Subject: Eight warehouse robots for our dealers

We make handling equipment and sell it through dealers who fit out mid-sized warehouses. They lose orders because they can offer only one kind of driverless vehicle. We want a line-up of eight: a shelf lifter, a lift deck, a roller conveyor, a picking rack, an arm carrier, a pallet stacker, a pedestal sorter and a low parcel sorter. Plan for 100 sets a year.

All run on batteries, indoors, on level concrete with joints up to 3 mm deep. The sorters need 2.5 m/s, the rest 1.3 m/s. The sorters work in a fenced field. The other six meet people, so they must detect anyone ahead. Every vehicle needs an emergency stop.

The shelf lifter takes 1,000 kg racks, 1,020 mm square or larger, with 50 mm corner legs and the underside 300 mm up. The load may lie 200 mm off centre. Rack feet must clear the floor by 30 mm, and the rack must keep its heading while the vehicle turns. Codes are on the floor and under each rack's middle.

Four vehicles use 700 mm picking aisles. The deck raises 100 kg by 50 mm. The conveyor takes 600 x 400 mm totes of 40 kg. The rack has two trays for 15 kg each. The arm handles 5 kg at 1 m, with a tool face to ISO 9409-1-50-4-M6.

The stacker lifts 1,400 kg on 800 x 1,200 mm pallets to 2.2 m and passes a 2.3 m door. The pedestal sorter carries 20 kg parcels up to 600 x 420 mm. The low one carries 10 kg, stands under 230 mm high on the move, and puts its parcel into a chute beside it within a second.

A demonstration set travels on one lorry with 1.8 t to spare. This is a mid-priced range: cost matters, but dealers value a short spares list more. We are a sheet-metal and machining shop. Tooling must pay for itself within a few hundred pieces, and our fitters have hand tools only.

The designer's answer:

**1. How many chassis for eight vehicles**

Eight separate chassis would give the dealers eight sets of spares. A single chassis fails at both ends: the one that carries 1,000 kg here is 834 mm wide, too big for the aisles, and one 210 mm high leaves only 20 mm for a discharge mechanism under the 230 mm limit.

I settle on four:
- The deck, conveyor, rack and arm share a compact base. Each module is held by four M6 screws and plugs into one keyed socket.
- The two sorters share a lower chassis.
- The lifter and the stacker have their own.

The compact base and the sorters use the same 150 mm wheel, rocker and castor. The base is 556 mm wide over its stop buttons. Its two motors push with 2 x 9 N m / 0.075 m = 240 N.

**2. Driven wheels that keep their grip**

Four castors and two rigid wheels would rock, and a wheel over a joint would spin. On the small vehicles each driven wheel hangs on a sprung rocker and can drop 110 x sin 5° = 9.6 mm.

Springs don't suit the lifter. It needs about 1.9 kN on each driven wheel when laden, so two springs would press with 3.8 kN, more than the empty vehicle weighs. Instead each driven wheel shares a pivoted bogie with a front castor. The bogies take 380/580 of a central load and the wheels 180/380 of that, so the wheels carry 31% of it.

The stacker has one rigid drive wheel, so its two castors are sprung and rise 4 mm before they stop.

**3. Lifting a rack around an open eye**

A single central screw would be simplest, but it would block the camera that reads the rack's code. Three ball-screw jacks stand on a 250 mm radius round the opening.

With the load 200 mm off centre toward one jack, that jack carries 1/3 + 2/3 x 200/250 = 87% of about 10.5 kN, or 9.1 kN. Its motor gives 6 N m through 2:1 gears and a 5 mm lead: 2π x 12 / 0.005 = 15 kN before losses, about 13 kN after. The screw is rated at 13.5 kN.

A slewing ring with an open middle carries the turntable, which turns against the body. A 1,000 kg rack has an inertia of 1,000 x 1.02² / 6 = 173 kg m², so 135 N m turns it at 0.78 rad/s². The turntable is 15 mm aluminium, about 17 kg; steel would weigh about 49 kg.

**4. A long arm on a narrow base**

From the shoulder axis to the first wrist axis is 568 + 587 = 1,155 mm. The arm stands at the rear, with its own 35 kg battery at the front as a counterweight. The carrier's driven wheels rise only 2 mm, so they support it 210 mm from the middle, where the castors stand at 180.

Estimated loads at full reach with 5 kg, against the rated torque:
- Shoulder: 245 of 265 N m.
- Elbow: 111 of 137 N m.
- First wrist: 22 of 24 N m.

Each joint has a frameless motor on a hollow shaft and a 100:1 strain wave gear. The cable runs through the middle, in a sleeve that keeps it off the spinning shaft.

**5. Lifting a pallet without a counterweight**

With the front wheels under the mast, the load would lie 0.71 m ahead of them. Just to balance it, the truck would have to weigh almost 1.4 t with its centre of mass 0.72 m behind them, which uses up most of the lorry. So legs with load rollers reach forward to the load. As drawn, each is 125 mm wide and runs inside a 180 mm fork, which leaves too narrow a stance for a raised pallet.

A one-piece mast would stand over 2.5 m high, too tall for the door. A two-stage mast rises 1,200 mm, and its chains lift the forks 2,400 mm.

The chains double the load on the two 38 mm plungers: 2 x 13.7 kN / 2,268 mm² = 121 bar for the payload alone. The relief valve opens at 180 bar.

**6. Two ways to put a parcel off**

The pedestal sorter uses a belt. Its drum pulls with 2.7 N m / 0.025 m = 108 N, against about 50 N of friction under 20 kg.

On the low sorter a belt and 50 mm pulleys would stand 188 + 54 = 242 mm high, over the limit, so its lid tips. A 45 mm crank works on a 149.6 mm lever: 2 x asin(45/149.6) = 35°. The crank has a dead centre at each end, so the lid starts and stops gently and can't overrun. The gearmotor gives 27 N m; a central 10 kg parcel should need about 10.

**7. Power, stops and cables**

Every vehicle has the same chain: battery, main fuse, paired contactors, drives. Six have safety scanners. Scanner outputs and stop buttons open the contactors, and the brakes close. Only the arm's battery feeds its controller directly, outside this chain. Motor cables are orange, scanner and camera data green and stop loops yellow, so a fitter can trace them.

**Making**

- Chassis, legs and forks: laser-cut S235 and S355, bent and welded. Mast channels are sawn.
- Shells, hoods and caps: ABS, thermoformed over simple formers, with at least 3° of draft on every wall.
- Arm housings: aluminium sand castings, machined at their seats.
- Hubs, posts and shafts: turned. Gears: hobbed.
- Rack bridge and tiller cowl: printed in nylon powder.
- Corner lights: acrylic, in a small aluminium mould.
- Bought: motors, reducers, bearings, castors, batteries, scanners, hydraulics, belts and chains.

**Assembly and service**

1. Weld, machine and paint the frames.
2. Fit castors, rockers or bogies, then the electrical units, most of which screw down from above.
3. Build jacks, arm joints, the tipping deck and the stacker's sensor head on the bench, and fit each as a unit.
4. Wire the bases, close them and bolt on the modules.
5. Wire the modules, fit the remaining shells and test the stop loops.

The arm's battery and controller come out through a hatch with the arm in place. The stacker's hood is held by two screws.

**Check against the brief**

- Joints of 3 mm: wheel travel met, climbing out not shown. Small driven wheels drop 9.6 mm. The lifter's bogies tilt by 0.5° of their 2°. A 3 mm dip under the stacker's drive wheel uses 3.5 of the castors' 4 mm. Its load rollers, if sunk by 3 mm, need 0.42 x 11.9 kN = 5.0 kN to climb out, and its drive peaks at 250 N m / 0.115 m = 2.2 kN. The joints' width, which decides how far they sink, has to be asked.
- Speed: met by rated motor speed. Lifter 2.0, compact bases 1.57, stacker 1.5, sorters 2.9 m/s.
- Detection and stops: fitted, with three misses; the safety functions are to be tested. The sorters' gate has no stop. The stops and scanner on the carrier's base don't reach its arm, nor does the pendant's stop reach the base: the arm's supply needs a fuse, and contactors in the base's stop loop, which must take in the pendant's stop too. A pallet blocks the stacker's rear scanner, so driving forks first needs scanners that see past it.
- Racks: size, clearance and heading met. The lifter is 834 mm wide over its corner lights, between legs 920 mm apart, turns within a 572 mm radius, and rises from 275 to 335 mm, so the feet clear by 35 mm.
- Load 200 mm off centre: missed. The jacks bear it, but toward a rear corner I estimate 0.41 x 1,000 + 35 = 445 kg on that castor, which is rated at 400 kg. A joint can shift load from one of the rear pair to the other, so each castor and its mount must bear the most that the two can share: 400/580 x 1,000 + 70 = 760 kg. By the same rule each front castor must bear 200/380 x 1,000 = 526 kg plus its share of the vehicle, which is also above its rating. Whether such a castor fits the 132 mm wells between battery and frame has to be worked out.
- 700 mm aisles: met for driving through. The bases are 556 mm wide, but 740 mm long and without a rear scanner, so the aisles must be open at both ends. The carrier fits with its arm upright and the shoulder's axis lengthways; with that axis across, the wrist would stand out about 560 mm from the middle.
- Deck: met, 60 mm, with up to 5 kN for a 100 kg load.
- Conveyor and trays: met, laid out for 50 kg and 20 kg a tray.
- Arm: reach and tool face met. At full reach I estimate the centre of mass 70 mm inside the wheels, so the carrier stands. The shoulder and the first wrist have only about 8% in hand, so 5 kg is to be tested.
- Stacker: reaches 2,490 mm and is 2,017 mm high when lowered, met. The forks' strength is missed: I estimate 270 MPa at the worst corner, fork arms are proved at three times their load, and 3 x 270 = 810 MPa is far above the yield of S355. Even S700 would yield, so the heels need at least 810/355 = 2.3 times the section, for which there is room once the legs no longer run inside the forks; the strength of the rest is to be tested.
- Parcels: sizes and weights met. A 600 mm one lies along the pedestal sorter's belt and overhangs it by 85 mm at each end. The low sorter's height is met, 200 mm closed. The lid rises in 0.5 s; sliding off within a second is to be tested.
- 1.8 t: to be weighed. Estimates run from 1,400 to 1,610 kg, without the changes still to be drawn.
- Price and payback of tooling: not costed.
- Hand tools: not shown; the forces for the pressed hubs and bushes have to be worked out.

Trade-offs, of which the first and last can't stay as they are:
- Fully raised and laden, the stacker may tip on a side slope of about 5.5%, or 2.8% with the load 100 mm off centre. It lifts high on level floors only. Its legs must stand outside the pallet instead of under the forks, wide enough for the trade's tilt tests, which costs weight and gaps between pallets.
- The carrier's tyres hold about 75 N m in yaw, so the controller ramps the arm's base joint at no more than 2 rad/s² at full reach.
- The low sorter tips to its right only and turns round for a chute on its left. Its open lid is unguarded, which the fence has to cover. Opening the fence's gate must stop both sorters, and as drawn they would run on. They need a safety-rated radio link, whose receiver, place and wiring have to be worked out.

The model that follows has neither the stacker's new legs and forks, nor the lifter's stronger castors, nor the stop links of the sorters and the arm, nor the arm's fuse, nor the stacker's added scanners, and I release none of these vehicles without them.

design.py (build123d, millimetres) builds the pieces and their assembly, and ends with product, the parts list, where each made piece names the folder of its shop programs. Its other words: bodies: what moves as one, the first standing still; joins: how the copies of a body hold; joints: a tree, each at 0 in the pose drawn; stops: copies that meet at the end of a range; loops: pins that close a linkage; couples: gears, screws, belts and cables; springs: their two ends; cables: drawn only; order: each copy with the way it comes from, and how far; show: about six seconds of the product at work; slings: cloth or cord fast to two bodies; carries: the load of its use; yearly: how many are made in a year; spec: the ratings, loads, sizes and flows of such a product; drives: what moves each axis; tools: tool points with their payload; tolerances: datums, sizes and fits that matter, by piece. Part 1 of 8:

FILE: design.py
"""A line-up of eight autonomous warehouse robots: shelf lifter, four compact bases (lift deck, roller conveyor
picking rack, arm carrier), stacker, pedestal sorter and low parcel sorter."""

import math
from contextlib import contextmanager
from types import SimpleNamespace as Sizes

from build123d import *


def polar(radius, angle):
    return radius * math.cos(math.radians(angle)), radius * math.sin(math.radians(angle))


def circle_of(d, count, start=0):
    return [polar(d / 2, start + 360 * k / count) for k in range(count)]


def corners(x, y, about=(0, 0)):
    return [(about[0] + i * x, about[1] + j * y) for i, j in ((1, 1), (-1, 1), (-1, -1), (1, -1))]


def both(x, y):
    return [(x, y), (x, -y)]


def prowed(nose, corner, half, nose_radius, corner_radius):
    """A plan with a shallow prow at each end."""
    front = [(corner, -half, corner_radius), (nose, 0, nose_radius), (corner, half, corner_radius)]
    return [*front[1:], *((-x, -y, r) for x, y, r in front), front[0]]


# ---- Sizes

# Each vehicle is drawn with X forward, Y to its left and Z up from the floor. Its stand is x, y and heading in the row.
STANDS = dict(lifter=(-3700, 300, 250), deck=(-2530, 60, 243), roller=(-1560, 40, 229), rack=(-590, -75, 228),
              carrier=(440, -40, 214), stacker=(1790, 490, 288), sorter=(2970, -20, 184), parcel=(3860, -40, 218))
DRAFT = 3  # on all thermoformed walls
LEAN = math.tan(math.radians(DRAFT))
HEM = 25  # ground clearance of every shell
BOND = 0.15  # glue line under bonded panels; on metal it is an elastic bead of 0.5
SWELL = 0.1  # room for a formed wall that comes out thick
RUN, TIGHT = 0.05, 0.04  # running clearance, taken off the shaft, and interference of a press fit
SNUG = 0.012  # interference of a ball bearing's seat
EDGE_BREAK = 0.3  # on the cut edges of sheet and plate that a hand meets
DOWEL = 6  # ISO 2338 m6, in holes reamed H7
PITCH = {3: 0.5, 4: 0.7, 5: 0.8, 6: 1, 8: 1.25, 10: 1.5, 12: 1.75, 16: 2}  # ISO 261 coarse
CLEAR = {3: 3.4, 4: 4.5, 5: 5.5, 6: 6.6, 8: 9, 10: 11, 12: 13.5, 16: 17.5}  # ISO 273 medium
CAP_HEAD = {3: (5.5, 2.5), 4: (7, 3), 5: (8.5, 4), 6: (10, 5), 8: (13, 6), 10: (16, 8), 12: (18, 10)}  # ISO 4762: head, key
BUTTON_HEAD = {3: (5.7, 2), 4: (7.6, 2.5), 5: (9.5, 3), 6: (10.5, 4), 8: (14, 5)}  # ISO 7380: head, key
SUNK_HEAD = 2.24  # ISO 10642, times the thread
CABLE_HOLE, HOSE_HOLE = 15, 30  # for grommets
PANEL_HOLE = 22.5  # IEC 60947-5-1, for 22 mm buttons

# Wheel drives, measured from the gearbox's seat on the rocker
SMALL = Sizes(name="Small", wheel=150, rim=130, width=40, seat=157, floor=31, pivot=110, bolt=140, stud=6, body=64, flange=86, flange_t=5, circle=76,
              screw=4, output=40, pilot=20, out_circle=31.5, out_screw=5, out_l=20, out_depth=14, gearbox=35, motor=60, length=145, clock=180, bolts_at=18, plug=14)
LARGE = Sizes(name="Large", wheel=200, rim=170, width=50, seat=282, floor=36, pivot=200, stud=8, body=90, flange=118, flange_t=7, circle=106,
              screw=6, output=63, pilot=31.5, out_circle=50, out_screw=8, out_l=25, out_depth=19, gearbox=45, motor=80, length=195, clock=0, bolts_at=0, plug=24)
ROCKER_T, ROCKER_ARM, ROCKER_TAIL = 25, 220, 20  # thickness, pivot to spring, height under the spring
ROCKER_SWING, ROCKER_GAP = 5, 20  # degrees each way, 10 mm at the wheel, and the gap to each stop
CARRIER_SWING, CARRIER_GAP = 1, 4  # the arm carrier's wheels drop as far but rise only 2 mm: they are its side supports
SORTER_SWING, SORTER_GAP = 0.2, 0.8  # so are the sorters', which rise only 0.4 mm
BOGIE = Sizes(swing=2, tail=-105, nose=366, hub=40, bush=(26, 25), buffer=(25, 40))  # the lifter's rockers, from wheel to front castor: 2 degrees are 10 mm of floor
CASTOR_BLOCK, CASTOR_BLOCK_X = (92, 60, 50), 360  # on the nose of each
CASTOR_BLOCK_SCREWS, CASTOR_BLOCK_PINS = corners(13, 15, (340, 25)), [(322, 25), (358, 25)]
WHEEL_SEAT, HUB_WEB = 33, 8
SPRING_D, SPRING_L = 26, 83
SPRING_WIRES = {"Sorter": 2, "Compact": 2.5}
BUSH_BORE, BUSH_D, BUSH_FLANGE = 16, 22, 3  # ISO 2795 pivot bush
LIGHT = Sizes(name="Light", wheel=50, width=20, height=72, trail=18, race=44, stem=10, stem_l=24, well=94, span=100, wide=40, t=6, floor=31)
HEAVY = Sizes(name="Heavy", wheel=75, width=40, height=100, trail=22, race=70, stem=16, stem_l=28, well=132, span=140, wide=60, t=8, floor=36)
SHELL_BLOCK = (24, 20)  # length and side

# Bought electrical units: length, width, height. Each has two ears for M5
EAR, EAR_T = 9, 5
UNITS = {"Compact battery": (260, 150, 115), "Sorter battery": (200, 105, 100), "Lifter battery": (290, 175, 160), "Servo drive": (150, 78, 36),
         "Computer": (150, 78, 36), "Contactor pair": (84, 44, 66), "Main fuse": (56, 26, 28), "Converter": (70, 46, 24),
         "Charging shoe": (64, 40, 22), "Code camera": (52, 52, 54), "Scanner": (102, 104, 152), "Arm controller": (300, 220, 170),
         "Tool interface": (60, 40, 30), "Roller controller": (100, 50, 24), "Traction controller": (180, 100, 60), "Stacker battery": (560, 156, 550),
         "Power pack": (200, 170, 200), "Traction contactors": (110, 58, 84), "Traction fuse": (80, 36, 36), "Safety controller": (130, 50, 40),
         "Height encoder": (90, 90, 70), "Sensor hub": (90, 30, 54)}
SCAN_PLANE = 116  # above the scanner's foot
HEAVY_CURRENT = ("Traction controller", "Traction contactors", "Traction fuse", "Power pack")  # with covered studs for cable lugs
BOARD, BOARD_HOLES, BOARD_LIFT = (130, 76, 1.6), (61, 34), 10
BOARD_PLUGS = [(x, y) for y in (28, -28) for x in (-44, -22, 0, 22, 44)]
SUPPLY_PLUG, COIL_PLUG, STOP_PLUG, SCANNER_PLUG, COMPUTER_PLUG, BUTTON_PLUG, LIGHT_PLUG, SENSOR_PLUG = range(8)  # three sensor plugs end the row
BACKLASH = 0.1  # of each gear, in modules
BEND = 3.5  # bend radius of a cable, in diameters
HYBRID = {0.75: 7, 1.5: 9, 2.5: 12}  # a motor cable's diameter by the mm2 of its phases, which carry 9, 15 and 24 A

STEEL, STRONG, SHEET, TURNING, GEAR = "mild steel S235", "structural steel S355", "steel DC01", "free-cutting steel 11SMnPb30", "steel C45"
ALU, ALU_SHEET, CAST_ALU = "aluminium 6061-T6", "aluminium 5052-H32", "aluminium A356"
SILVER, GREY, DARK, BLACK, BLUE = "#cfcfd4 paint", "#a2a2a6 paint", "#5c5c60 paint", "#242426 paint", "#2aa4e0 plastic"

# Screw jack: three on the lifter, one under the lift deck. Z from its seat, the motor on +X
STROKE, JACK_LEAD = 60, 5
JACK_MODULE, JACK_TEETH = 1.5, (48, 24)
JACK_CENTRES = JACK_MODULE * sum(JACK_TEETH) / 2
JACK_PLAN, JACK_MIDDLE, JACK_H, JACK_LID = (136, 96), (20, 0), 43, 6
JACK_BOLTS, JACK_MOTOR_BOLTS, NUT_BOLTS = corners(58, 38, JACK_MIDDLE), circle_of(70, 4, 45), circle_of(38, 4, 45)
JACK_MOTOR, DECK_JACK_MOTOR, JACK_FLANGE = (60, 160), (52, 110), 62  # diameter and length of the 250 W and the 100 W gearmotor, and the square flange of both
MOTOR_WAY, NUT_FLATS = 8, 40  # a lift plate's opening is so much wider than its motor
JACK_BEARING, JACK_GEAR = (5, 25), (29, 42)  # from and to
JACK_LOCK_NUT = (1, JACK_BEARING[0])
JACK_RETAINER, RETAINER_SCREWS, JACK_DOWELS = (56, 3), circle_of(44, 4, 45), both(48, 38)
GUIDE_D, GUIDE_PLAY, GUIDE_BUSH, LIFT_PLATE_T = 18, 0.3, 24, 12
LIFTER_LIFT, DECK_LIFT = 120, 64  # underside of the lift plate above the jack's seat
DECK_GUIDE = Sizes(d=20, play=0.15, foot=35, shoulder=8, bush=25, length=70, collar=32)  # long bushes keep a load's moment off the deck's one screw
DECK_SEAT, DECK_BUSH_GAP = 1.5, 0.3  # depth of each post's bored seat; room for the resin round each bush

# Slewing drive: under the lifter's turntable, and over the stacker's drive wheel. Z from the ring's seat
SLEW_MODULE, SLEW_TEETH = 3, (102, 17)
SLEW_CENTRES = SLEW_MODULE * sum(SLEW_TEETH) / 2
SLEW_H, SLEW_GEAR_H, SLEW_FACE = 50, 37, 24
SLEW_INNER, SLEW_OUTER = circle_of(180, 6), circle_of(262, 6, 30)
SLEW_MOTOR_BOLTS = corners(20, 42)

# Shelf lifter, 1090 x 830 x 275: a round body with two flats
LIFTER_R, LIFTER_HALF, LIFTER_WALL, LIFTER_PANEL = 541, 411, 3, 3
LIFTER_CROWN = [(198, 0), (220, 17), (252, 140)]  # z of each crease, and how far inside the wall's top it lies
LIFTER_MOUTH = 750
PANEL_Z, PANEL_WING = (60, 191), (268, 306)  # lower and upper edge of the black ends, and x of their wings' tips there
PANEL_BROW = Sizes(bearing=31, half=135, rise=23)  # toward the middle their upper edge climbs over the first crease, in a ramp on each side
SCAN_SLOT, SCAN_FAN = (140, 164), 22
LAMP_Z, LAMP_BAR, LAMP_PROUD, LAMP_EYE = (67, 185), 17, 5, 47.5  # the C-shaped corner lights, and the bearing of the LED behind the back of each
LAMP_VIEW, LAMP_SPAN = 60, (-322, -126, -80)  # degrees from the nose; tips, throat and back of the C, seen from there
PANEL_FACE = LIFTER_PANEL + 0.2  # these large panels have a wider glue line
LAMP_SEAT = PANEL_FACE + BOND
BUMPER_Z, BUMPER_T, BUMPER_FAN = 34, 12, 46
BUMPER_PLUGS = [(y, BUMPER_Z + BUMPER_T / 2) for y in (84, -84)]
LIFTER_FLANK, FLANK_T = [(-252, 58, 16), (252, 58, 16), (288, 184, 16), (-288, 184, 16)], 1.5  # the cover on each flat: x and z
LIFTER_BUTTONS, LIFTER_BUTTON_Z = (26.5, 31, 39), 126  # degrees from the nose: start, power, stop
TABLE_D, TABLE_Z, TABLE_T, TABLE_PAD = 796, 255, 15, 5
TABLE_EYE, TABLE_FIELD, TABLE_POCKET, TABLE_RIB, TABLE_BEZEL = 160, (196, 530), 5, 12, (104, 176)
LIFTER_FLOOR_T, LIFTER_WEB, LIFTER_RAIL, LIFTER_WEB_H, LIFTER_RAIL_H = 10, 304, 378, 76, 96
LIFTER_JACKS = [(*polar(250, 0), -90), (*polar(250, 120), 180), (*polar(250, 240), 180)]
LIFTER_GUIDES = circle_of(500, 3, 60)
LIFTER_CASTORS = [(x, y, 90) for x, y in corners(380, 245)]
LIFTER_SHELL_SCREWS, HOME_SWITCH, LIMIT_POST, LIFT_PLATE_D = (200, 46.2), polar(130, 150), 270, 580
LIFTER_UNITS = [("Lifter battery", -403, 0, 90), ("Code camera", 0, 0, 90), ("Servo drive", 100, 101, 90), ("Servo drive", 100, -101, 90),
                ("Servo drive", -105, -68, 90), ("Computer", 354, -72, 270), ("Interface board", 356, 95, 90), ("Scanner", 458, 0, 90),
                ("Contactor pair", -262, -105, 90), ("Main fuse", -268, 110, 90), ("Converter", 262, -205, 90), ("Charging shoe", -190, -110, 90)]

# Compact base, 740 x 500 x 210
BASE_PLAN = prowed(372, 322, 250, 200, 70)
BASE_HALF, BASE_TOP, BASE_PLATE, BASE_WALL = 250, 210, 6, 3
SLOT_LOW, SLOT_HIGH, SLOT_END = 128, 166, 80  # the scanner's slot round the nose
TAIL_SLOT_LOW, TAIL_SLOT_END, TAIL_LAP = 138, -262, 12  # a black cover behind this slot laps the skirt
BAND_INSET, SEAM = 7, 0.7
STRIP_T, NOSE_WALL, NOSE_BROW = 12, 2, 96  # light strip, black nose and the lower edge of its wings
NOSE_CHIN, NOSE_HALF = 36, (150, 175)  # the nose's lowest edge, and its half width there and at the brow
NOSE_EYE, NOSE_EYE_PITCH, NOSE_EYE_Z = 24, 90, 62
HEM_STRIP = (10, 4)  # height and thickness of the rubbing strip round the skirt
BASE_POSTS = corners(265, 180)  # over the castors, as far out as the skirt allows
BASE_CASTORS = [(x, y, -math.copysign(40, x * y)) for x, y in BASE_POSTS]
SKIRT_SCREWS, BASE_STOP, BASE_START = (170, 41.2), (-190, 128), (-142, 128)  # x and z on the flanks
BASE_FLANK = [(-224, 70, 10), (52, 70, 10), (52, 159, 6), (-224, 159, 6)]  # the cover on each flank
MODULE_BOLTS, MODULE_SOCKET = corners(190, 150), (-20, 100)
BASE_UNITS = [("Compact battery", -122, 0, 90), ("Servo drive", 139, -86, 180), ("Computer", 139, 0, 0), ("Interface board", 139, 84, 0),
              ("Scanner", 290, 0, 90), ("Contactor pair", -235, -50, 90), ("Main fuse", -230, 64, 90), ("Converter", -290, 58, 90),
              ("Charging shoe", -295, -52, 90)]

# Lift deck
DECK_PLAN, DECK_TOP, DECK_T = prowed(348, 304, 228, 60, 36), 390, 6
PLEATS, PLEAT_INSETS, BELLOWS_WALL = 5, (8, 30), 1.5
DECK_FOOT_T, DECK_GUIDES, DECK_SPACERS, DECK_POST = 8, corners(140, 105), corners(200, 105), (-215, 0)
DECK_UNITS = [("Servo drive", -10, -122, 0)]

# Roller conveyor
HOUSING_PLAN, HOUSING_TOP, HOUSING_T, HOUSING_FOOT_T = prowed(346, 304, 220, 0, 50), 672, 1.5, 6
BED_HALF, BED_END, BED_T, BED_LIP, BED_WALL = 255, 318, 3, 36, 156
ROLLER_D, ROLLER_PITCH, ROLLER_Z, ROLLER_HALF = 76, 84, 748, 305
ROLLERS = [(k - 2.5) * ROLLER_PITCH for k in range(6)]
ROLLER_GROOVES, GROOVE_D, ROUND_BELT = (278, 293), 58, 5
GUIDE_COVER, GUIDE_WALL = Sizes(half=258, height=158, edge=18, ridge=54, screws=120), 3
BED_EYES, ROLLER_UNITS = [(side * 2 * ROLLER_PITCH, 134) for side in (1, -1)], [("Roller controller", -130, 0, 90)]

# Picking rack
RACK_FOOT_T, RACK_X, RACK_LEAN = 6, 30, 7
UPRIGHT, UPRIGHT_Y, UPRIGHT_L = (80, 25, 3), 212.5, 1290
BRACE = [(0, 0), (-60, 505), (-84, 505), (-262, 0)]  # x and height over the foot
BRACE_WINDOW = [(-14, 36), (-176, 36, 24), (-80, 262, 60), (-80, 450)]
BRACE_T, TRIM_W, TRIM_T = 10, 14, 12
TRAY_PLAN, TRAY_H, TRAY_T, TRAY_FLOOR, TRAY_Z = prowed(345, 306, 194, 0, 36), 48, 3, 24, 860
LADDER_W, LADDER_T, LADDER_PITCH, LADDER_ROWS, LADDER_GAUGE, TRAY_BOLT_Z = 60, 6, 52, range(-3, 6), 18, 10
LINER_WALL, TICKET, TICKET_X = 2.4, (44, 120, 20), 282
BRIDGE_H, BRIDGE_BAR, BRIDGE_WALL, BRIDGE_STOP = 160, 72, 3, (162, 120)
BRIDGE_SCREWS, VESA = corners(24, 24), corners(37.5, 37.5)  # VESA 75
SCREEN, SCREEN_TILT, SCREEN_REACH, SCREEN_DROP = (256, 196, 26), 8, 84, 98

# Arm carrier: cabinet
CABINET, CABINET_CHAMFER, CABINET_T, CABINET_SEAM = (370, 258), 42, 1.5, 60  # half length and half width
CABINET_FOOT_T, PLINTH_TOP, CABINET_TOP, CABINET_PLATE, CABINET_LID_WALL = 6, 385, 627, 10, 3
FASCIA = [(-210, PLINTH_TOP), (-185, 300), (185, 300), (210, PLINTH_TOP)]
VENT, VENT_ROWS, VENT_COLUMNS = (46, 9), range(452, 613, 16), ((105, 160, 215), (15, -40, -95, -150, -205))
PENDANT, PENDANT_Z = (330, 250, 46), 490
LID_POSTS, SPACER_L, CABINET_UNITS = both(230, 211) + both(-290, 204), 50, [("Arm controller", -65, -70, 90)]
HATCH_X, HATCH, HATCH_WAY = 125, (396, 396), (384, 344)  # its middle, and its size in the lid and in the top plate
HATCH_POSTS = corners(160, 184, (HATCH_X, 0))
ARM_BATTERY, ARM_BATTERY_X, ARM_BATTERY_BOLTS, ARM_BATTERY_FOOT = (260, 280, 240), 180, corners(100, 153), 11

# Arm joints. Z from the output end of the housing to its cap
# The two large sizes hold a strain wave component set of size 40 or 32 behind a cross roller ring; the wrist holds a complete unit of size 17.
SHOULDER = Sizes(name="Shoulder", barrel=146, length=168, wall=5, mid=92, port=120, face=92, socket=99, depth=18, cap=40, radial=5, radial_l=16, dowel=20, count=8,
                 flange=135, flange_t=64, seat=71, circle=120, screw=6, screw_l=80, bolts=12, can=108.5, can_flange=5, ring=11,
                 spline=135, body=110, cup=103, cup_boss=64, teeth=(54, 71), wave=73, rollers=(70, 100, 13),
                 land=4, output=78, pilot=32, out_circle=50, out_screw=10, out_l=40,
                 input=64, stub=29, bore=21.5, stator=104, gap=64, rotor=48, motor=(80, 110), bearing=(30, 42, 7), can_end=123, posts=80, brake=16,
                 sleeve=18, steady=(17, 23, 4), bus=8, leads=(105, 120, 135), plug=(9, 19), rated=265, peak=350, speed=120)  # the drive limits the peak to less than would tip the vehicle
ELBOW = Sizes(name="Elbow", barrel=126, length=150, wall=5, mid=86, port=112, face=82, socket=99, depth=18, cap=40, radial=5, radial_l=12, dowel=12, count=8,
              flange=115, flange_t=51, seat=57, circle=100, screw=5, screw_l=65, bolts=12, can=89.5, can_flange=5, ring=9,
              spline=110, body=90, cup=83, cup_boss=52, teeth=(43, 57), wave=59, rollers=(70, 86, 8),
              land=4, output=74, pilot=26, out_circle=40, out_screw=8, out_l=40,
              input=54, stub=29, bore=21.5, stator=85, gap=51, rotor=38, motor=(66, 88), bearing=(30, 42, 7), can_end=105, posts=75, brake=18,
              sleeve=18, steady=(17, 23, 4), bus=6, leads=(104, 120, 136), plug=(9, 19), rated=137, peak=333, speed=180)
WRIST = Sizes(name="Wrist", barrel=92, length=116, wall=4.5, mid=68, port=84, face=63, socket=74, depth=16, cap=25, radial=4, radial_l=12, dowel=12, count=4,
              flange=80, flange_t=8, seat=19, circle=72, screw=3, screw_l=20, bolts=4, can=64.5, can_flange=4, ring=9,
              body=60, cup=52, teeth=(26, 39.7), wave=47, rollers=None,
              land=0, output=52, pilot=28, out_circle=38, out_screw=4, out_l=16,
              input=38, stub=14, bore=11, stator=58, gap=33, rotor=22, motor=(53, 69), bearing=(17, 26, 5), can_end=79, posts=50, brake=18,
              sleeve=10, steady=(8, 12, 3.5), bus=4, leads=(120,), plug=(0, 21), rated=24, peak=54, speed=180)
COLLAR, FLANGE_WEB, BRAKE_FLANGE, BASE_BRAKE_H, STANDOFF, DRIVE_T, CAP_WALL, ARM_RATIO = 9, 7, 3, 12, 25, 2, 2.5, 100
PILOT_H, SPLINE_PILOT, ROLLER_LIP, CUP_BOSS, CUP_NUT, SHAFT_FLANGE, SHAFT_FLAT, DISC_PLAY = 3, 2, 3, 4, 10, 2.5, 1, 0.1
LEAD_D, BRAKE_LEAD = 3, -120  # a large motor has a 2.5 mm2 PTFE core and a 30 A plug for each phase, a wrist one lead of three 0.5 mm2 cores
SLEEVE_WALL, ARM_SWING, ELBOW_SWING, ELBOW_STRAIGHT = 2, 360, 160, -180  # degrees each way; the elbow counts from the folded arm
ARM_X, ARM_FOOT, ARM_FOOT_H, ARM_FOOT_T, ARM_FOOT_BOLTS, ARM_FOOT_PINS = -180, 188, 74, 12, circle_of(168, 4, 45), circle_of(168, 2, 90)
ARM_TUBE, ARM_TUBE_D, ARM_TUBE_WALL, CONE_L, ELBOW_GAP, BLANK_POSTS, BLANK_STACK = 430, 100, 5, 30, 8, circle_of(82, 3, 60), 4
ARM_POSE = (20, 16, -77, 8, -22, 175)
TOOL_FACE, TOOL_BOLTS, TOOL_PIN, TOOL_CENTRE = 32, circle_of(50, 4, 45), circle_of(50, 1), 31.5  # ISO 9409-1-50-4-M6
TOOL_SPIGOT, TOOL_UNITS = 20, [("Tool interface", 0, 105, 0)]
TOOL_POSTS, CUP_PLATE, CUPS, CUP_STEM = circle_of(92, 4), (136, 8), 158, 10
CAMERA, CAMERA_Y, CAMERA_SCREWS, TOOL_BRACKET_T = (220, 44, 50), 170, [(-35, 46), (35, 46)], 5

# Stacker. X runs from the forks to the tiller; the bulkhead stands at x = 0
BODY_HALF, SIDE_T, BULKHEAD_T, STACKER_FLOOR = 342, 6, 8, (24, HEAVY.floor)
SIDE_FRONT, SIDE_TOP, SIDE_R, SIDE_BLEND, SIDE_RIM = 600, 700, 130, 60, 24  # the side cover; the black plate behind it shows as a rim
SIDE_COVER_T, SIDE_SCREWS, SIDE_RIB = 2, [(28, 668), (28, 90), (560, 130), (560, 60)], (300, 360, 14, 430, 3)  # the rib: x, z, width, height, thickness
APRON_LINE, APRON_TOP = [(600, 350), (840, 350, 60), (975, 190, 60)], 136
STEP_LINE, STEP_TOP, FENDER_T = [(600, 346), (770, 346, 50), (832, 270, 50)], 240, 5
HOOD_TOP, HOOD_WALL, HOOD_FRONT, HOOD_R, HOOD_SCREWS = 740, 3, 672, 80, both(48, 200)
CHEEK = Sizes(front=740, top=700, r=56, inner=170, inset=4, slope=3 * LEAN)
HOOD_SHELF, INLET_AT = Sizes(front=812, top=318, r=24, inner=90, inset=40, slope=LEAN), (-100, 570)
MAST, MAST_X, MAST_Y, MAST_TOP, MAST_STROKE = (120, 40, 14), (-125, -121), (320, 276), 1845, 1200  # outer and inner
INNER_FOOT, CROSSBAR, CROSSBAR_Z = 84, (50, 60), 1660
FORK, FORK_Y, FORK_TOP, FORK_T, FORK_HEEL = (1150, 180, 70), 187.5, 90, 8, -235
HEEL_BAR = (450, 44, 10)  # inside each web of a fork: length, height, thickness
FORK_LEAD = (111, 70)  # y and z of the tip sensor's lead, which lies on the inner heel bar
CARRIAGE_HALF, CARRIAGE_TOP, CARRIAGE_T, CHEEK_T, CHEEK_TOP, LEG_GAP = 305, 420, 40, 25, 440, 6
MAST_ROLLERS, CARRIAGE_ROLLERS, SHEAVE_R, SHEAVE_AT, CHAIN_Y, ANCHOR_Z = (145, 570), (140, 400), 55, (-96, 1782), 219.5, 500
CROSS_TUBE, ANCHOR_H, RAM_RING_Z, STEP_T = (120, 60, 8), 45, 1240, 8
CHAIN, CHAIN_PIN = (12, 19.5), 5  # ISO 4347 LH0844: height and width, and its pin
CHAIN_PIN_Z, CHAIN_END = 34, 66  # over the anchor's seat
STRUT = Sizes(travel=4, tube=60, wall=5, plunger=40, flange=4, bush=50, spring=38, wire=6, fitted=70, pilot=10, bolt=80)  # of each castor
CABLE_PULLEY_Y, CARRIAGE_CABLE, WIRE_ARM_T = 130, 6, 8
RAMS, RAM_D, RAM_PORT, RAM_TOP = both(-34, 285), 38, 630, 1400
LEG_BARS, LEG_T, LEG_Z, LEG_FLANGE_T = [FORK_Y - 52.5, FORK_Y + 52.5], 20, (16, 79), 12  # each leg is a box of two bars and two flanges
LOAD_ROLLER, LOAD_ROLLER_X, LOAD_AXLE = 76, -1030, 20
DRIVE_X, DRIVE_WHEEL, DECK_Z, DECK_SPAN, DECK_WEB = 460, (230, 70), 343, (240, 600), 290
STACKER_CASTORS, LUG = both(720, 265), (30, 55)
BATTERY_X, BATTERY_BOLTS, BATTERY_LUG = 158, corners(30, 298), 8  # bolted at the height of its centre of mass
TRUNK_Y, TRUNK_Z, DUCT = 238, (624, 1335), (30, 20, 2)
VALVE_AT, VALVE_COIL = (76, -60), (36, 50)  # the lowering valve on the power pack: its coil's diameter and height
STACKER_UNITS = [("Traction controller", 298, -170, 90), ("Servo drive", 298, 40, 90), ("Traction contactors", 285, 215, 90), ("Traction fuse", 338, 215, 90),
                 ("Power pack", 478, 205, 0), ("Safety controller", 572, 0, 90)]
REAR_SCANNER, ENCODER_UNITS, CARRIAGE_UNITS = [("Scanner", -128, 0, 270)], [("Height encoder", 90, 320, 0)], [("Sensor hub", CABLE_PULLEY_Y - 30, 380, 0)]
SENSOR_WAYS = [(0, 230), (CABLE_PULLEY_Y, 600), (-90, 230)]  # through the bulkhead
FORK_EYE, PALLET_EYE, PALLET_EYE_SUNK = (FORK_HEEL - 1100, 66), (-60, 112), 15  # x and z at the forks' tips; y and z in the carriage
FOOT_SCANNER, SCANNER_POSTS, SCANNER_COVER = [("Scanner", 905, 0, 90)], both(814, 62), (796, 972, 80, 200)  # back, front, half width, lower edge
TILLER_X, TILLER_BOLTS, TILLER_PIVOT, TILLER_LEAN = 748, corners(10, 54), (34, 400), 9
TILLER_TUBE, TILLER_FEEDS, TILLER_BEND, TILLER_R = (40, 60, 3), (130, 130), 20, 900
BOX_X, BOX_HALF, BOX_Z, BOX_H, BOX_T, CRADLE_T = (70, 280), 270, 1468, 364, 2, 5
BOX_BUTTONS, BOX_SCREEN_Z, BOX_SIDE, DOOR_SCREWS = [(y, -122) for y in (-75, -33, 9, 66)], 40, (135, 85), corners(253, 120)
CRADLE_GAUGE, CRADLE_ROWS = 40, [BOX_Z + z for z in (-150, 0, 150)]  # the cradle's screws, from the middle of the outer channels
BOX_UNITS = [("Computer", -120, 60, 0), ("Interface board", 90, 60, 0), ("Converter", 120, -90, 0)]
HEAD_X, HEAD_STEP, HEAD_TOWER, HEAD_WALL, HEAD_CAMERA = 146, 140, 300, 3, (92, 60)
HEAD_FRONT, HEAD_SIDE, HEAD_EYE_Z, HEAD_LOOP = 134, 76, 72, (-20, -108, 200)  # the lidar's cable loops outside: x, y on the step, z on the tower
SENSOR_BENCH = Sizes(back=-56, front=116, half=90, foot=122, t=4, top=HEAD_STEP - HEAD_WALL - SWELL)  # the steel frame under the head's cover
BENCH_SCREWS, BENCH_PINS, HEAD_SCREWS = corners(70, 110, (30, 0)), both(30, 110), [(92, -60), (92, 10)]
LIDAR_STAND, EYE_PLATE_H, COVER_GAP = Sizes(back=-44, front=30, half=45, t=5), 70, 1
SENSOR_FOOT, SENSOR_SCREWS, SENSOR_PINS, SENSOR_PIN = 44, circle_of(33, 4, 45), circle_of(33, 2), 4
FOOT_DEPTH = {"Navigation lidar": 7, "Pallet camera": HEAD_WALL + SWELL, "Obstacle camera": 17}  # through the cover to the frame

# Both sorters run on one chassis
SORTER_TOP, SORTER_LID, SORTER_WALL, SORTER_PANEL = 200, 6, 3, 2
SORTER_FLOOR, SORTER_POSTS, SORTER_CASTORS, SORTER_SHELF = (514, 480), corners(146, 128), [(198, 0, 90), (-198, 0, 90)], 420
SORTER_UNITS = [("Sorter battery", -92, 0, 90), ("Code camera", 66, 0, 270), ("Charging shoe", 128, 0, 90), ("Contactor pair", 98, 84, 0),
                ("Converter", 95, -76, 0), ("Main fuse", 84, -114, 0)]
SHELF_UNITS = [("Servo drive", 0, -104, 0), ("Computer", 30, 104, 0), ("Interface board", 146, 0, 90)]  # they hang under the shelf or the deck
RANGE_SENSOR, SENSOR_HOLE = (24, 22, 5), 17
SORTER_START, CONTROLLER_PAD = 160, 6  # the start button, in degrees from the nose, and the pad's thickness

# Pedestal sorter
ROUND_R, ROUND_CROWN, ROUND_LID = 270, [(SORTER_TOP - SORTER_LID - BOND, 0)], 470
ROUND_BAND, ROUND_LIGHT, ROUND_STOP, ROUND_EYES, ROUND_Z = (74, 138), (163, 181), 35, (-4, 4), 106  # heights, and degrees from the nose
COLUMN_D, COLUMN_WALL, HEAD_Z = 70, 3, 610
FIN_T, FIN_EDGE = 8, [(215, 0), (118, 170), (76, HEAD_Z - SORTER_TOP)]
HEAD_HALF, HEAD_END, HEAD_T, HEAD_LIP = 214, 268, 3, 62
HEAD_COVER = Sizes(half=222, height=140, edge=27, ridge=27, screws=120)
PULLEY_D, PULLEY_Y, PULLEY_Z, PULLEY_HALF, BELT_T = 50, 188, 88, 255, 2
SLIDER_HALF, SLIDER_T, SLIDER_SCREWS = 150, 4, [(y, PULLEY_Z) for y in (-80, 80)]
WEAR_HALF, WEAR_T, WEAR_TOP, WEAR_SCREWS = 240, 5, PULLEY_Z + PULLEY_D / 2 - 0.3, corners(200, 120)
V_GUIDE, V_GUIDE_X, TAKE_UP, TAKE_UP_REACH = (6, 4, 4), 247, (20, 12), 3  # K6 profile: root, tip, height. Block: side, thickness
BELT_GUARD, GUARD_SCREWS = (48, 76, 3), [(x, 55) for x in (-110, 110)]  # lower and upper edge, thickness
HEAD_EYES, HEAD_UNITS = [(y, 124) for y in (-165, 0, 165)], [("Roller controller", -150, 0, 90)]

# Low parcel sorter
PARCEL_DECK, DECK_NOTCH, PARCEL_DECK_Z = (532, 460), 40, SORTER_TOP - 2 * SORTER_LID  # under the lid, with the shell's rim bonded on its top
PARCEL_R, PARCEL_HALF, PARCEL_CROWN, PARCEL_LID = 300, 250, [(160, 0), (PARCEL_DECK_Z + BOND + SORTER_WALL, 18)], (530, 452)
PARCEL_BAND, PARCEL_WING, PARCEL_STOP, PARCEL_EYES, PARCEL_Z = (30, 150), 146, 33, (-12, 9), 116
PARCEL_LIGHT_Z, PARCEL_LIGHT_H, PARCEL_LIGHT_FAN, PARCEL_LIGHT_AT = 62, 25, 14, 38
PARCEL_FLANK = (240, 104, 94)  # the cover on each flat: length, height, and z of its middle
PARCEL_LID_SCREWS, SCREW_SEAT = corners(110, 50), 10.5  # and the counterbore for an M5 head

# The parcel sorter's lid tips over the right flank. A turn of the crank raises it and shuts it, with a dead centre at each end. Points are y and z
ACTUATOR = Sizes(d=80, length=72, nose=56, output=50, seat=13, pilot=20, circle=36, height=45, foot=(112, 40, 10), bolts=corners(48, 10))
TIP, TIP_AXLE = 35, (-54, PARCEL_DECK_Z - SORTER_LID - ACTUATOR.height)
TIP_CRANK, TIP_LINK, TIP_SLOPE = 45, 95, 15  # between centres, and the rise from the hinge to the link's upper pin
TIP_LEVER, TIP_LINE = TIP_CRANK / math.sin(math.radians(TIP / 2)), TIP_SLOPE + TIP / 2 - 90  # from the hinge to that pin, and the link's bearing at both dead centres
TIP_EYE = tuple(a - b for a, b in zip(TIP_AXLE, polar(TIP_LINK - TIP_CRANK, TIP_LINE)))
TIP_HINGE = tuple(a - b for a, b in zip(TIP_EYE, polar(TIP_LEVER, TIP_SLOPE)))  # so far out and down that the lid's edge swings clear over the shell
TIP_PIN = Sizes(d=10, length=10, m=8, thread=13, head=16, key=5)  # ISO 7379, at both hinges and both ends of the link
TIP_BUSH, TIP_BOSS, TIP_FLOAT = Sizes(d=16, length=8, collar=22), 24, 0.5  # ISO 2795; the eye round it, and the room at its end
TIP_PLATE_T, TIP_BLOCK_T, CRANK_T, CRANK_HUB, CRANK_WEB, LID_WEB = 5, 15, 10, 52, 4.5, 3  # a web is what a counterbore leaves
HINGE_X, LINK_X = 128, -157  # the faces that the pins seat on: each hinge block's, and the link lug's
CRANK_X = LINK_X - TIP_BUSH.length - 2 * TIP_FLOAT - CRANK_T  # its seat on the actuator
CHEEK_X, CHEEK_NECK, CHEEK_SLOT = HINGE_X + TIP_FLOAT + TIP_BUSH.length, (48, 78), 12  # a cheek's outer face, its bend from the hinge, and its slot in the deck
LID_FORK = [(122, 62, 10), (98, 62, 10), (85, -145, 15), (-60, -145, 15), (-72, -60, 10), (-98, 62, 10), (-122, 62, 10), (-155, -60, 10), (-155, -104, 10)]  # x and y
LINK_SLOT = [(-138, -12, 4), (-181, -12, 4), (-181, -120, 4), (-159, -120, 4), (-159, -104, 4), (-138, -104, 4)]  # in the deck: x and y


# ---- Features that the pieces are built from

UP, DOWN, FORE, AFT, LEFT, RIGHT = (0, 0, 1), (0, 0, -1), (1, 0, 0), (-1, 0, 0), (0, 1, 0), (0, -1, 0)
CUT, KEEP = Mode.SUBTRACT, Mode.INTERSECT
CENTRE = [(0, 0)]
FLIP = Rot(180, 0, 0)


def turn(angle):
    return Rot(0, 0, angle)


def facing(point, way):
    """A plane at a point whose Z looks that way; on a wall its Y points up."""
    across = Vector(UP).cross(Vector(way))
    return Plane(point, across if across.length > 1e-6 else FORE, way)


def on_wall(x, y, heading, z):
    """The plane that touches a drafted wall at height z, above the point x, y of its hem."""
    out = Vector(FORE).rotate(Axis.Z, heading)
    return facing(Vector(x, y, z) - out * (z - HEM) * LEAN, out + Vector(UP) * LEAN)


def moved(points, x, y, angle=0):
    """Points of a unit's own plan, where that unit stands."""
    return [tuple(Vector(*p).rotate(Axis.Z, angle) + Vector(x, y))[:2] for p in points]


def shifted(points, by, closed=True):
    """The corners of a line or polygon after each side has moved to its left."""
    out = []
    for k, p in enumerate(points):
        here, before, after = (Vector(*q[:2]) for q in (p, points[k - 1], points[(k + 1) % len(points)]))
        sides = [here - before] * (closed or k > 0) + [after - here] * (closed or k < len(points) - 1)
        a, b = (Vector(-s.Y, s.X).normalized() for s in (sides[0], sides[-1]))
        out.append(tuple(here + (a + b) * (by / (1 + a.dot(b))))[:2])
    return out


def outline(points, inset=0):
    """A sketch of a polygon (x, y) or (x, y, corner radius), anticlockwise where it is inset."""
    places = shifted(points, inset)
    area = sum(a[0] * b[1] - a[1] * b[0] for a, b in zip(places, places[1:] + places[:1]))
    with BuildSketch() as sketch:
        Polygon(*(places if area > 0 else places[::-1]), align=None)
        for p, place in zip(points, places):
            if len(p) > 2 and p[2]:
                fillet(sketch.vertices().sort_by_distance((*place, 0))[0], max(p[2] - inset, 1))
    return sketch.sketch


def pad(sketch, z0, z1, on=Plane.XY, mode=Mode.ADD):
    """Extrudes a sketch between two heights over a plane."""
    extrude(on.offset(z0) * sketch, amount=z1 - z0, dir=on.z_dir, mode=mode)


def prism(points, z0, z1, on=Plane.XY, mode=Mode.ADD):
    pad(outline(points), z0, z1, on, mode)


def block(length, width, z0, z1, at=CENTRE, r=0, on=Plane.XY, mode=Mode.ADD):
    with BuildSketch() as sketch:
        with Locations(*at):
            RectangleRounded(length, width, r) if r else Rectangle(length, width)
    pad(sketch.sketch, z0, z1, on, mode)


def boss(d, z0, z1, at=CENTRE, on=Plane.XY, mode=Mode.ADD):
    with BuildSketch() as sketch:
        with Locations(*at):
            Circle(d / 2)
    pad(sketch.sketch, z0, z1, on, mode)


def hexagon(flats, z0, z1, mode=Mode.ADD):
    prism(circle_of(flats / math.cos(math.pi / 6), 6), z0, z1, mode=mode)


def bore(d, z0, z1, at=CENTRE, on=Plane.XY):
    boss(d, z0, z1, at, on, CUT)


def tapped(m, depth, on, at=CENTRE):
    """Blind tapped holes in a face: the thread, and the tap drill three pitches deeper."""
    bore(m, -depth, 0, at, on)
    bore(round(m - PITCH[m] + 0.01, 1), -depth - 3 * PITCH[m], 0, at, on)


def countersunk(m, depth, on, at):
    with Locations(*[on.location * Pos(x, y) for x, y in at]):
        CounterSinkHole(CLEAR[m] / 2, SUNK_HEAD * m / 2, depth, 90)


def turned(*rows, on=Plane.XY, mode=Mode.ADD):
    """Revolves a section of (diameter, z) or (diameter, z, corner radius) about the plane's Z."""
    section = on.location * (Plane.XZ * outline([(row[0] / 2, *row[1:]) for row in rows]))
    revolve(section, Axis(on.origin, on.z_dir), mode=mode)


def folded(points, t, z0, z1, on=Plane.XY, r=None):
    """Bent sheet: one face runs through the points, the metal lies to their left. A third number is that bend's inside radius."""
    other = shifted(points, t, closed=False)
    near, far = [points[0][:2]], [other[0]]
    for a, b, c, o in zip(points, points[1:], points[2:], other[1:]):
        inside = b[2] if len(b) > 2 else r or t
        left = (b[0] - a[0]) * (c[1] - b[1]) > (b[1] - a[1]) * (c[0] - b[0])
        near.append((*b[:2], inside + t * left))
        far.append((*o, inside + t * (not left)))
    prism([*near, points[-1][:2], other[-1], *far[::-1]], z0, z1, on)


def deburred(blank, covered=26):
    """A piece cut from sheet or plate, with its outline and its openings chamfered on both faces. Holes smaller than covered lie under screws or fittings."""
    *faces, skin = blank.faces().sort_by(SortBy.AREA)
    t = min(gap for face in faces if face.area > skin.area / 2 and (gap := skin.distance_to(face)) > 0.1)
    with BuildPart() as piece:
        add(blank)
        normals = {}
        for face in piece.faces():
            for edge in face.edges().filter_by(lambda e: abs(e.length - t) > 0.01 and not (e.is_closed and 2 * e.radius < covered)):
                normals.setdefault(edge, []).append(face.normal_at(edge @ 0.5))
        chamfer([edge for edge, sides in normals.items() if abs(sides[0].dot(sides[-1])) < 0.1], EDGE_BREAK)
    return piece.part


def deburred_ends(blank, axis):
    """A sawn bar or section with the edges of both ends chamfered."""
    with BuildPart() as piece:
        add(blank)
        first, *_, last = piece.faces().sort_by(axis)
        chamfer(first.edges() + last.edges(), EDGE_BREAK)
    return piece.part


def crowned(plan, rows, radius, wall=0, below=0):
    """A solid lofted through plan(inset) at rows of (inset, z), with rounded creases. With wall: the same skin so much further in."""
    (i0, z0), (i1, z1) = rows[:2]
    line = [(i0 - below * (i1 - i0) / (z1 - z0), z0 - below), *rows[1:], (rows[-1][0] + 50, rows[-1][1])]
    rows = shifted(line, -wall, closed=False)[:-1]
    sections = [Pos(0, 0, z) * plan(inset) for inset, z in rows]
    with BuildPart() as body:
        loft(sections, ruled=True)
        level = [e for e in body.edges() if abs((e @ 0).Z - (e @ 0.5).Z) < 1e-3 and (e @ 0).Z > rows[0][1] + 0.1]
        fillet(level, radius - wall)
    return body.part


def pillow(low, z0, high, z1, radius):
    """A lofted core grown by a radius, so that every edge is a blend."""
    sections = [Pos(0, 0, z0) * outline(low), Pos(0, 0, z1) * outline(high)]
    with BuildPart() as body:
        loft(sections, ruled=True)
        offset(amount=radius, kind=Kind.ARC)
    return body.part


def hollowed(skin, wall, over=0):
    """Adds the wall that lies under a skin; over lifts it off that skin, for a panel that is bonded on top."""
    add(skin(-over))
    add(skin(wall - over, 5), mode=CUT)


def teeth(module, count, backlash):
    """A sketch of an involute spur gear, 20 degrees, with a tooth on +X. The blank gives the tips."""
    pitch, pressure = module * count / 2, math.radians(20)
    base, root, tip = pitch * math.cos(pressure), pitch - 1.25 * module, pitch + module

    def half(r):
        roll = math.acos(min(base / r, 1))
        return math.degrees((math.pi * module / 2 - backlash) / (2 * pitch) + math.tan(pressure) - pressure - math.tan(roll) + roll)

    low = max(base, root)
    radii, edges = (low, (low + tip) / 2, tip + module / 10), []
    for k in range(count):
        a = 360 * k / count
        rise, fall = ([polar(r, a + side * half(r)) for r in radii] for side in (-1, 1))
        edges += [Edge.make_three_point_arc(*rise), Edge.make_line(rise[2], fall[2]), Edge.make_three_point_arc(*fall[::-1]),
                  Edge.make_line(polar(root, a + half(low)), polar(root, a + 360 / count - half(low)))]
        if low > root:
            edges += [Edge.make_line(polar(root, a - half(low)), rise[0]), Edge.make_line(fall[0], polar(root, a + half(low)))]
    return Face(Wire(edges))


def keyed_bore(d, key, z0, z1):
    """A bore with its keyway to DIN 6885 on +X."""
    bore(d, z0, z1)
    reach = d / 2 + 0.45 * key
    block(reach, key, z0, z1, [(reach / 2, 0)], mode=CUT)


def ears(unit):
    return [(side * (UNITS[unit][0] / 2 + EAR), 0) for side in (-1, 1)]


def unit_holes(layout, z0, z1, on=Plane.XY):
    """The tapped holes and openings that a plate has for the electrical units on it."""
    bore(5, z0, z1, [p for unit, *place in layout if unit in UNITS for p in moved(ears(unit), *place)], on)
    for unit, *place in layout:
        if unit == "Interface board":
            bore(3, z0, z1, moved(corners(*BOARD_HOLES), *place), on)
        if unit == "Code camera":
            bore(44, z0, z1, [tuple(place[:2])])
        if unit == "Charging shoe":
            bore(26, z0, z1, moved([(-17, 0), (17, 0)], *place))


def plugs(unit, d=9):
    """The keyed plugs in a unit's sockets; a cable leaves each."""
    for point, way in SOCKETS[unit]:
        block(d, d, -10, 0, on=facing(point, way))


def cased(unit, r=4, height=None):
    """The case of a bought electrical unit with its ears and plugs."""
    length, width, tall = UNITS[unit]
    block(length, width, 0, height or tall, r=r)
    block(length + 4 * EAR, 20, 0, EAR_T)
    bore(CLEAR[5], 0, EAR_T, ears(unit))
    plugs(unit, 16 if unit in (*HEAVY_CURRENT, "Servo drive") else 12 if unit == "Contactor pair" else 9)


def on_top(unit, count, rows=(0,)):
    length, _, height = UNITS[unit]
    step = min(20, (length - 16) / max(count - 1, 1))
    return [(((k - (count - 1) / 2) * step, y, height + 8), UP) for y in rows for k in range(count)]


def male(d, z0, z1, pitch=None):
    return [{"male": True, "d": d, "pitch": pitch or PITCH[d], "from": [0, 0, z0], "to": [0, 0, z1]}]

def female(d, z0, z1, at=CENTRE, pitch=None):
    return [{"male": False, "d": d, "pitch": pitch or PITCH[d], "from": [x, y, z0], "to": [x, y, z1]} for x, y in at]


def made(folder, material, finish, **more):
    return {"folder": folder, "material": material, "finish": finish, **more}


def bought(name, material, finish, grams, threads=None, **more):
    return {"bought": name, "material": material, "finish": finish, "grams": grams, **({"threads": threads} if threads else {}), **more}


# Where the cables leave each electrical piece: point and direction
SOCKETS = {
    "Compact battery": on_top("Compact battery", 3, (-50,)), "Sorter battery": on_top("Sorter battery", 3),
    "Lifter battery": [((x, -95, 125), RIGHT) for x in (-80, -60, 60)],
    "Servo drive": on_top("Servo drive", 5, (-26,)), "Computer": on_top("Computer", 7, (-26,)),
    "Contactor pair": on_top("Contactor pair", 5, (-12, 12)), "Main fuse": on_top("Main fuse", 2), "Converter": on_top("Converter", 2),
    "Charging shoe": on_top("Charging shoe", 2), "Code camera": [((0, 34, 40), LEFT)], "Scanner": [((x, 60, 66), LEFT) for x in (-30, 30)],
    "Interface board": [((x, y, 12), UP) for x, y in BOARD_PLUGS],
    **dict.fromkeys(("Compact wheel motor", "Sorter wheel motor"), [((0, SMALL.motor / 2 + 8, 25 - SMALL.length), LEFT)]),
    "Lifter wheel motor": [((-LARGE.motor / 2 - 8, 0, 25 - LARGE.length), AFT)],
    "Lifter bumper": [((LIFTER_R - 19, y, z), AFT) for y, z in BUMPER_PLUGS],
    "Stop button": [((x, 0, -40), DOWN) for x in (-5, 5)], "Push button": [((x, 0, -30), DOWN) for x in (-4, 4)],
    "Light module": [((x, 0, 14), UP) for x in (-4, 4)],
    "Proximity switch": [((0, 0, -40), DOWN)],
    **dict.fromkeys(("Jack motor", "Deck jack motor"), [((34, 0, 10), FORE)]), "Slewing motor": [((110, -38, -38), RIGHT)], "Radio": [((0, 0, 14), UP)],
    "Module socket": [((x, 0, z), way) for z, way in ((-20, DOWN), (22, UP)) for x in (-6, 6)] + [((0, side * 12.5, 16), (0, side, 0)) for side in (1, -1)]
    + [((0, 8, -20), DOWN), ((0, 0, 22), UP)],
    "Roller controller": on_top("Roller controller", 5), "Light sensor": [((0, 0, -40), DOWN)],
    "Motor roller axle": [((0, -16, 6.5 - BED_END), RIGHT)], "Touch screen": [((0, -68, -8), DOWN)],
    **{f"{j.name} drive": [((2 * BEND * j.bus, 0, 8), UP), (((j.can + j.barrel) / 4 - 1.5, 0, -6), DOWN),
                           *(((*moved([(j.posts / 2 + j.plug[0], math.copysign(j.plug[1], a))], 0, 0, a)[0], 8), UP) for a in (BRAKE_LEAD, *j.leads))]
       for j in (SHOULDER, ELBOW, WRIST)},
    **{f"{j.name} stator": [((*polar(j.posts / 2, a), j.motor[1]), UP) for a in j.leads] for j in (SHOULDER, ELBOW, WRIST)},
    **{f"{name} brake": [((*polar(j.posts / 2, BRAKE_LEAD), j.can_end + 10), UP)] for name, j in (("Base", SHOULDER), ("Shoulder", SHOULDER), ("Elbow", ELBOW), ("Wrist", WRIST))},
    "Arm controller": on_top("Arm controller", 4, (-90,)), "Pendant": [((0, 0, -8), DOWN)], "Depth camera": [((20, -8, 28), RIGHT)],
    "Vacuum pump": [*(((*polar(30, a), 10), (*polar(1, a), 0)) for a in (45, 135, 225, 315)), ((*polar(30, -65), 26), (*polar(1, -65), 0))],
    "Tool interface": [((-20, -28, 13), RIGHT), ((20, -28, 24), RIGHT), ((20, 28, 23), LEFT)],
    "Arm battery": [((-110, y, ARM_BATTERY[2] + 8), UP) for y in (60, -60)],
    "Suction cup stem": [((-CUP_STEM / 2, 0, -CUP_PLATE[1] - 10), AFT)],
    "Stacker battery": on_top("Stacker battery", 3, (-50,)), "Traction controller": on_top("Traction controller", 9, (-36,)) + [((-70, -58, 34), RIGHT)],
    "Traction contactors": on_top("Traction contactors", 5, (-16, 16)) + [((-63, 18, 73), AFT)],
    "Traction fuse": [((x, 0, UNITS["Traction fuse"][2] + 8), UP) for x in (-28, 28)],
    "Safety controller": on_top("Safety controller", 5, (-12, 12)), "Height encoder": [((0, -53, 35), RIGHT)],
    "Sensor hub": [*(((x, -23, 14), RIGHT) for x in (-30, 0, 30)), ((30, 23, 44), LEFT)],
    "Power pack": [((x, -68, UNITS["Power pack"][2] + 8), UP) for x in (-80, -50, -10, 30)] + [((*VALVE_AT, UNITS["Power pack"][2] + VALVE_COIL[1] + 8), UP)],
    "Traction unit": [((x, y, 270), UP) for x, y in corners(10, 10)],
    "Tiller post": [((0, 0, STEP_TOP - 12), DOWN)], "Lift cylinder": [((30, 0, RAM_PORT), FORE)], "Safety edge": [((640, APRON_LINE[0][1] - 12, 62), RIGHT)],
    **dict.fromkeys(("Beacon", "Navigation lidar", "Pallet camera", "Obstacle camera", "Charging inlet"), [((x, 0, -26), DOWN) for x in (-5, 5)]),
    "Range sensor": [((x, 0, -10), DOWN) for x in (-4, 4)], "Drum motor axle": [((0, -16, 6.5 - HEAD_END), RIGHT)],
    "Tipping actuator": [((ACTUATOR.d / 2 + 8, 0, z - ACTUATOR.length), FORE) for z in (12, 28)],
}


# ---- Screws, buttons and electrical units


def make_cap_screw(m, length):
    head, key = CAP_HEAD[m]
    with BuildPart() as screw:
        turned((0, -length), (m, -length), (m, 0), (head, 0), (head, m), (0, m))
        hexagon(key, m / 2, m, CUT)
    return screw.part


def make_button_screw(m, length):
    head, key = BUTTON_HEAD[m]
    with BuildPart() as screw:
        turned((0, -length), (m, -length), (m, 0), (head, 0), (head, 0.15 * m), (0.9 * m, 0.55 * m), (0, 0.55 * m))
        hexagon(key, 0.15 * m, m, CUT)
    return screw.part


def make_sunk_screw(m, length):
    with BuildPart() as screw:
        turned((0, -length), (m, -length), (m, (1 - SUNK_HEAD) * m / 2), (SUNK_HEAD * m, 0), (0, 0))
        hexagon(BUTTON_HEAD[m][1], -0.4 * m, 0, CUT)
    return screw.part


def make_dowel(length):
    d = DOWEL + SNUG
    with BuildPart() as pin:
        turned((0, 0), (d - 0.6, 0), (d, 1.2), (d, length - 1.2), (d - 0.6, length), (0, length))
    return pin.part


def make_stop_button():
    with BuildPart() as body:
        turned((0, -40), (20, -40), (20, -20), (22, -20), (22, 0), (44, 0), (44, 2), (30, 3), (30, 11), (0, 11))
    return body.part


def make_stop_button_head():
    with BuildPart() as head:
        turned((0, 11), (20, 11), (20, 16), (40, 16), (40, 26), (34, 31), (18, 33), (0, 33))
    return head.part


def make_button_nut():
    with BuildPart() as nut:
        turned((22, -6), (29, -6), (29, 0), (22, 0))
    return nut.part


def make_push_button():
    with BuildPart() as button:
        turned((0, -30), (18, -30), (18, -20), (22, -20), (22, 0), (27, 0), (25, 3), (18, 3), (18, 4), (0, 4))
    return button.part


def make_light_module():
    with BuildPart() as module:
        block(14, 24, 0, 6)
        plugs("Light module", 5)
    return module.part


def make_proximity_switch():
    with BuildPart() as switch:
        turned((0, -40), (9, -40), (9, -32), (12, -32), (12, 0), (0, 0))
    return switch.part


def make_switch_nut():
    with BuildPart() as nut:
        hexagon(17, 0, 4)
        bore(12, 0, 4)
    return nut.part


def grommet(hole, length):
    with BuildPart() as sleeve:
        turned((hole - 3, -length), (hole, -length), (hole, 0), (hole + 4, 0), (hole + 4, 1.5), (hole - 3, 1.5))
    return sleeve.part


def make_cable_grommet():
    return grommet(CABLE_HOLE, 5)


def make_hose_grommet():
    return grommet(HOSE_HOLE, 9)


def battery(unit):
    length, width, height = UNITS[unit]
    with BuildPart() as pack:
        cased(unit, 8)
        block(length / 2, 24, height - 14, height, [(0, width / 4)], r=8, mode=CUT)  # hand grip
    return pack.part


def make_compact_battery():
    return battery("Compact battery")


def make_sorter_battery():
    return battery("Sorter battery")


def make_lifter_battery():
    return battery("Lifter battery")


def finned(unit):
    length, width, height = UNITS[unit]
    with BuildPart() as case:
        cased(unit)
        block(length - 16, 4, height - 6, height, [(0, y) for y in range(-12, width // 2 - 6, 10)], mode=CUT)  # cooling fins
    return case.part


def make_servo_drive():
    return finned("Servo drive")


def make_computer():
    return finned("Computer")


def make_converter():
    with BuildPart() as case:
        cased("Converter")
    return case.part


def make_main_fuse():
    with BuildPart() as holder:  # its link: 25 A in the sorters, 40 A in the compact bases, 80 A in the lifter
        cased("Main fuse")
    return holder.part


def contactor_pair(unit):
    length, width, height = UNITS[unit]
    with BuildPart() as pair:
        cased(unit, height=8)
        boss(width - 6, 8, height - 22, [(-length / 4, 0), (length / 4, 0)])  # coils
        block(length, width, height - 22, height, r=4)
        block(11, 4, height, height + 5, [(point[0], 0) for point, _ in on_top(unit, 5)])  # a blade fuse for each outlet
    return pair.part


def make_contactor_pair():
    return contactor_pair("Contactor pair")


def make_charging_shoe():
    with BuildPart() as shoe:
        cased("Charging shoe")
        boss(20, -16, 0, [(-17, 0), (17, 0)])
    return shoe.part


def make_code_camera():
    with BuildPart() as camera:
        cased("Code camera")
        turned((0, 0), (42, 0), (30, 14), (16, 14), (16, 8), (0, 8), mode=CUT)  # lens inside the ring light
    return camera.part


def make_scanner():
    height = UNITS["Scanner"][2]
    with BuildPart() as scanner:
        cased("Scanner", 24, SCAN_PLANE - 22)
        turned((0, SCAN_PLANE - 22), (72, SCAN_PLANE - 22), (92, height - 12), (96, height - 12), (96, height), (0, height))  # optics
    return scanner.part


def make_interface_board():
    with BuildPart() as board:
        block(*BOARD[:2], 0, BOARD[2])
        bore(3.2, 0, BOARD[2], corners(*BOARD_HOLES))
    return board.part


def make_board_standoff():
    with BuildPart() as standoff:
        hexagon(5.5, 0, BOARD_LIFT)
        boss(3, -5, 0)
        bore(3, 3, BOARD_LIFT)
    return standoff.part


def make_shell_block():
    length, side = SHELL_BLOCK
    with BuildPart() as lug:
        prism([(-length, -side / 2), (side / 2 * LEAN, -side / 2), (-side / 2 * LEAN, side / 2), (-length, side / 2)], -side / 2, side / 2, Plane.XZ)
        tapped(5, 11, facing((0, 0, 0), (1, 0, LEAN)))
    return lug.part
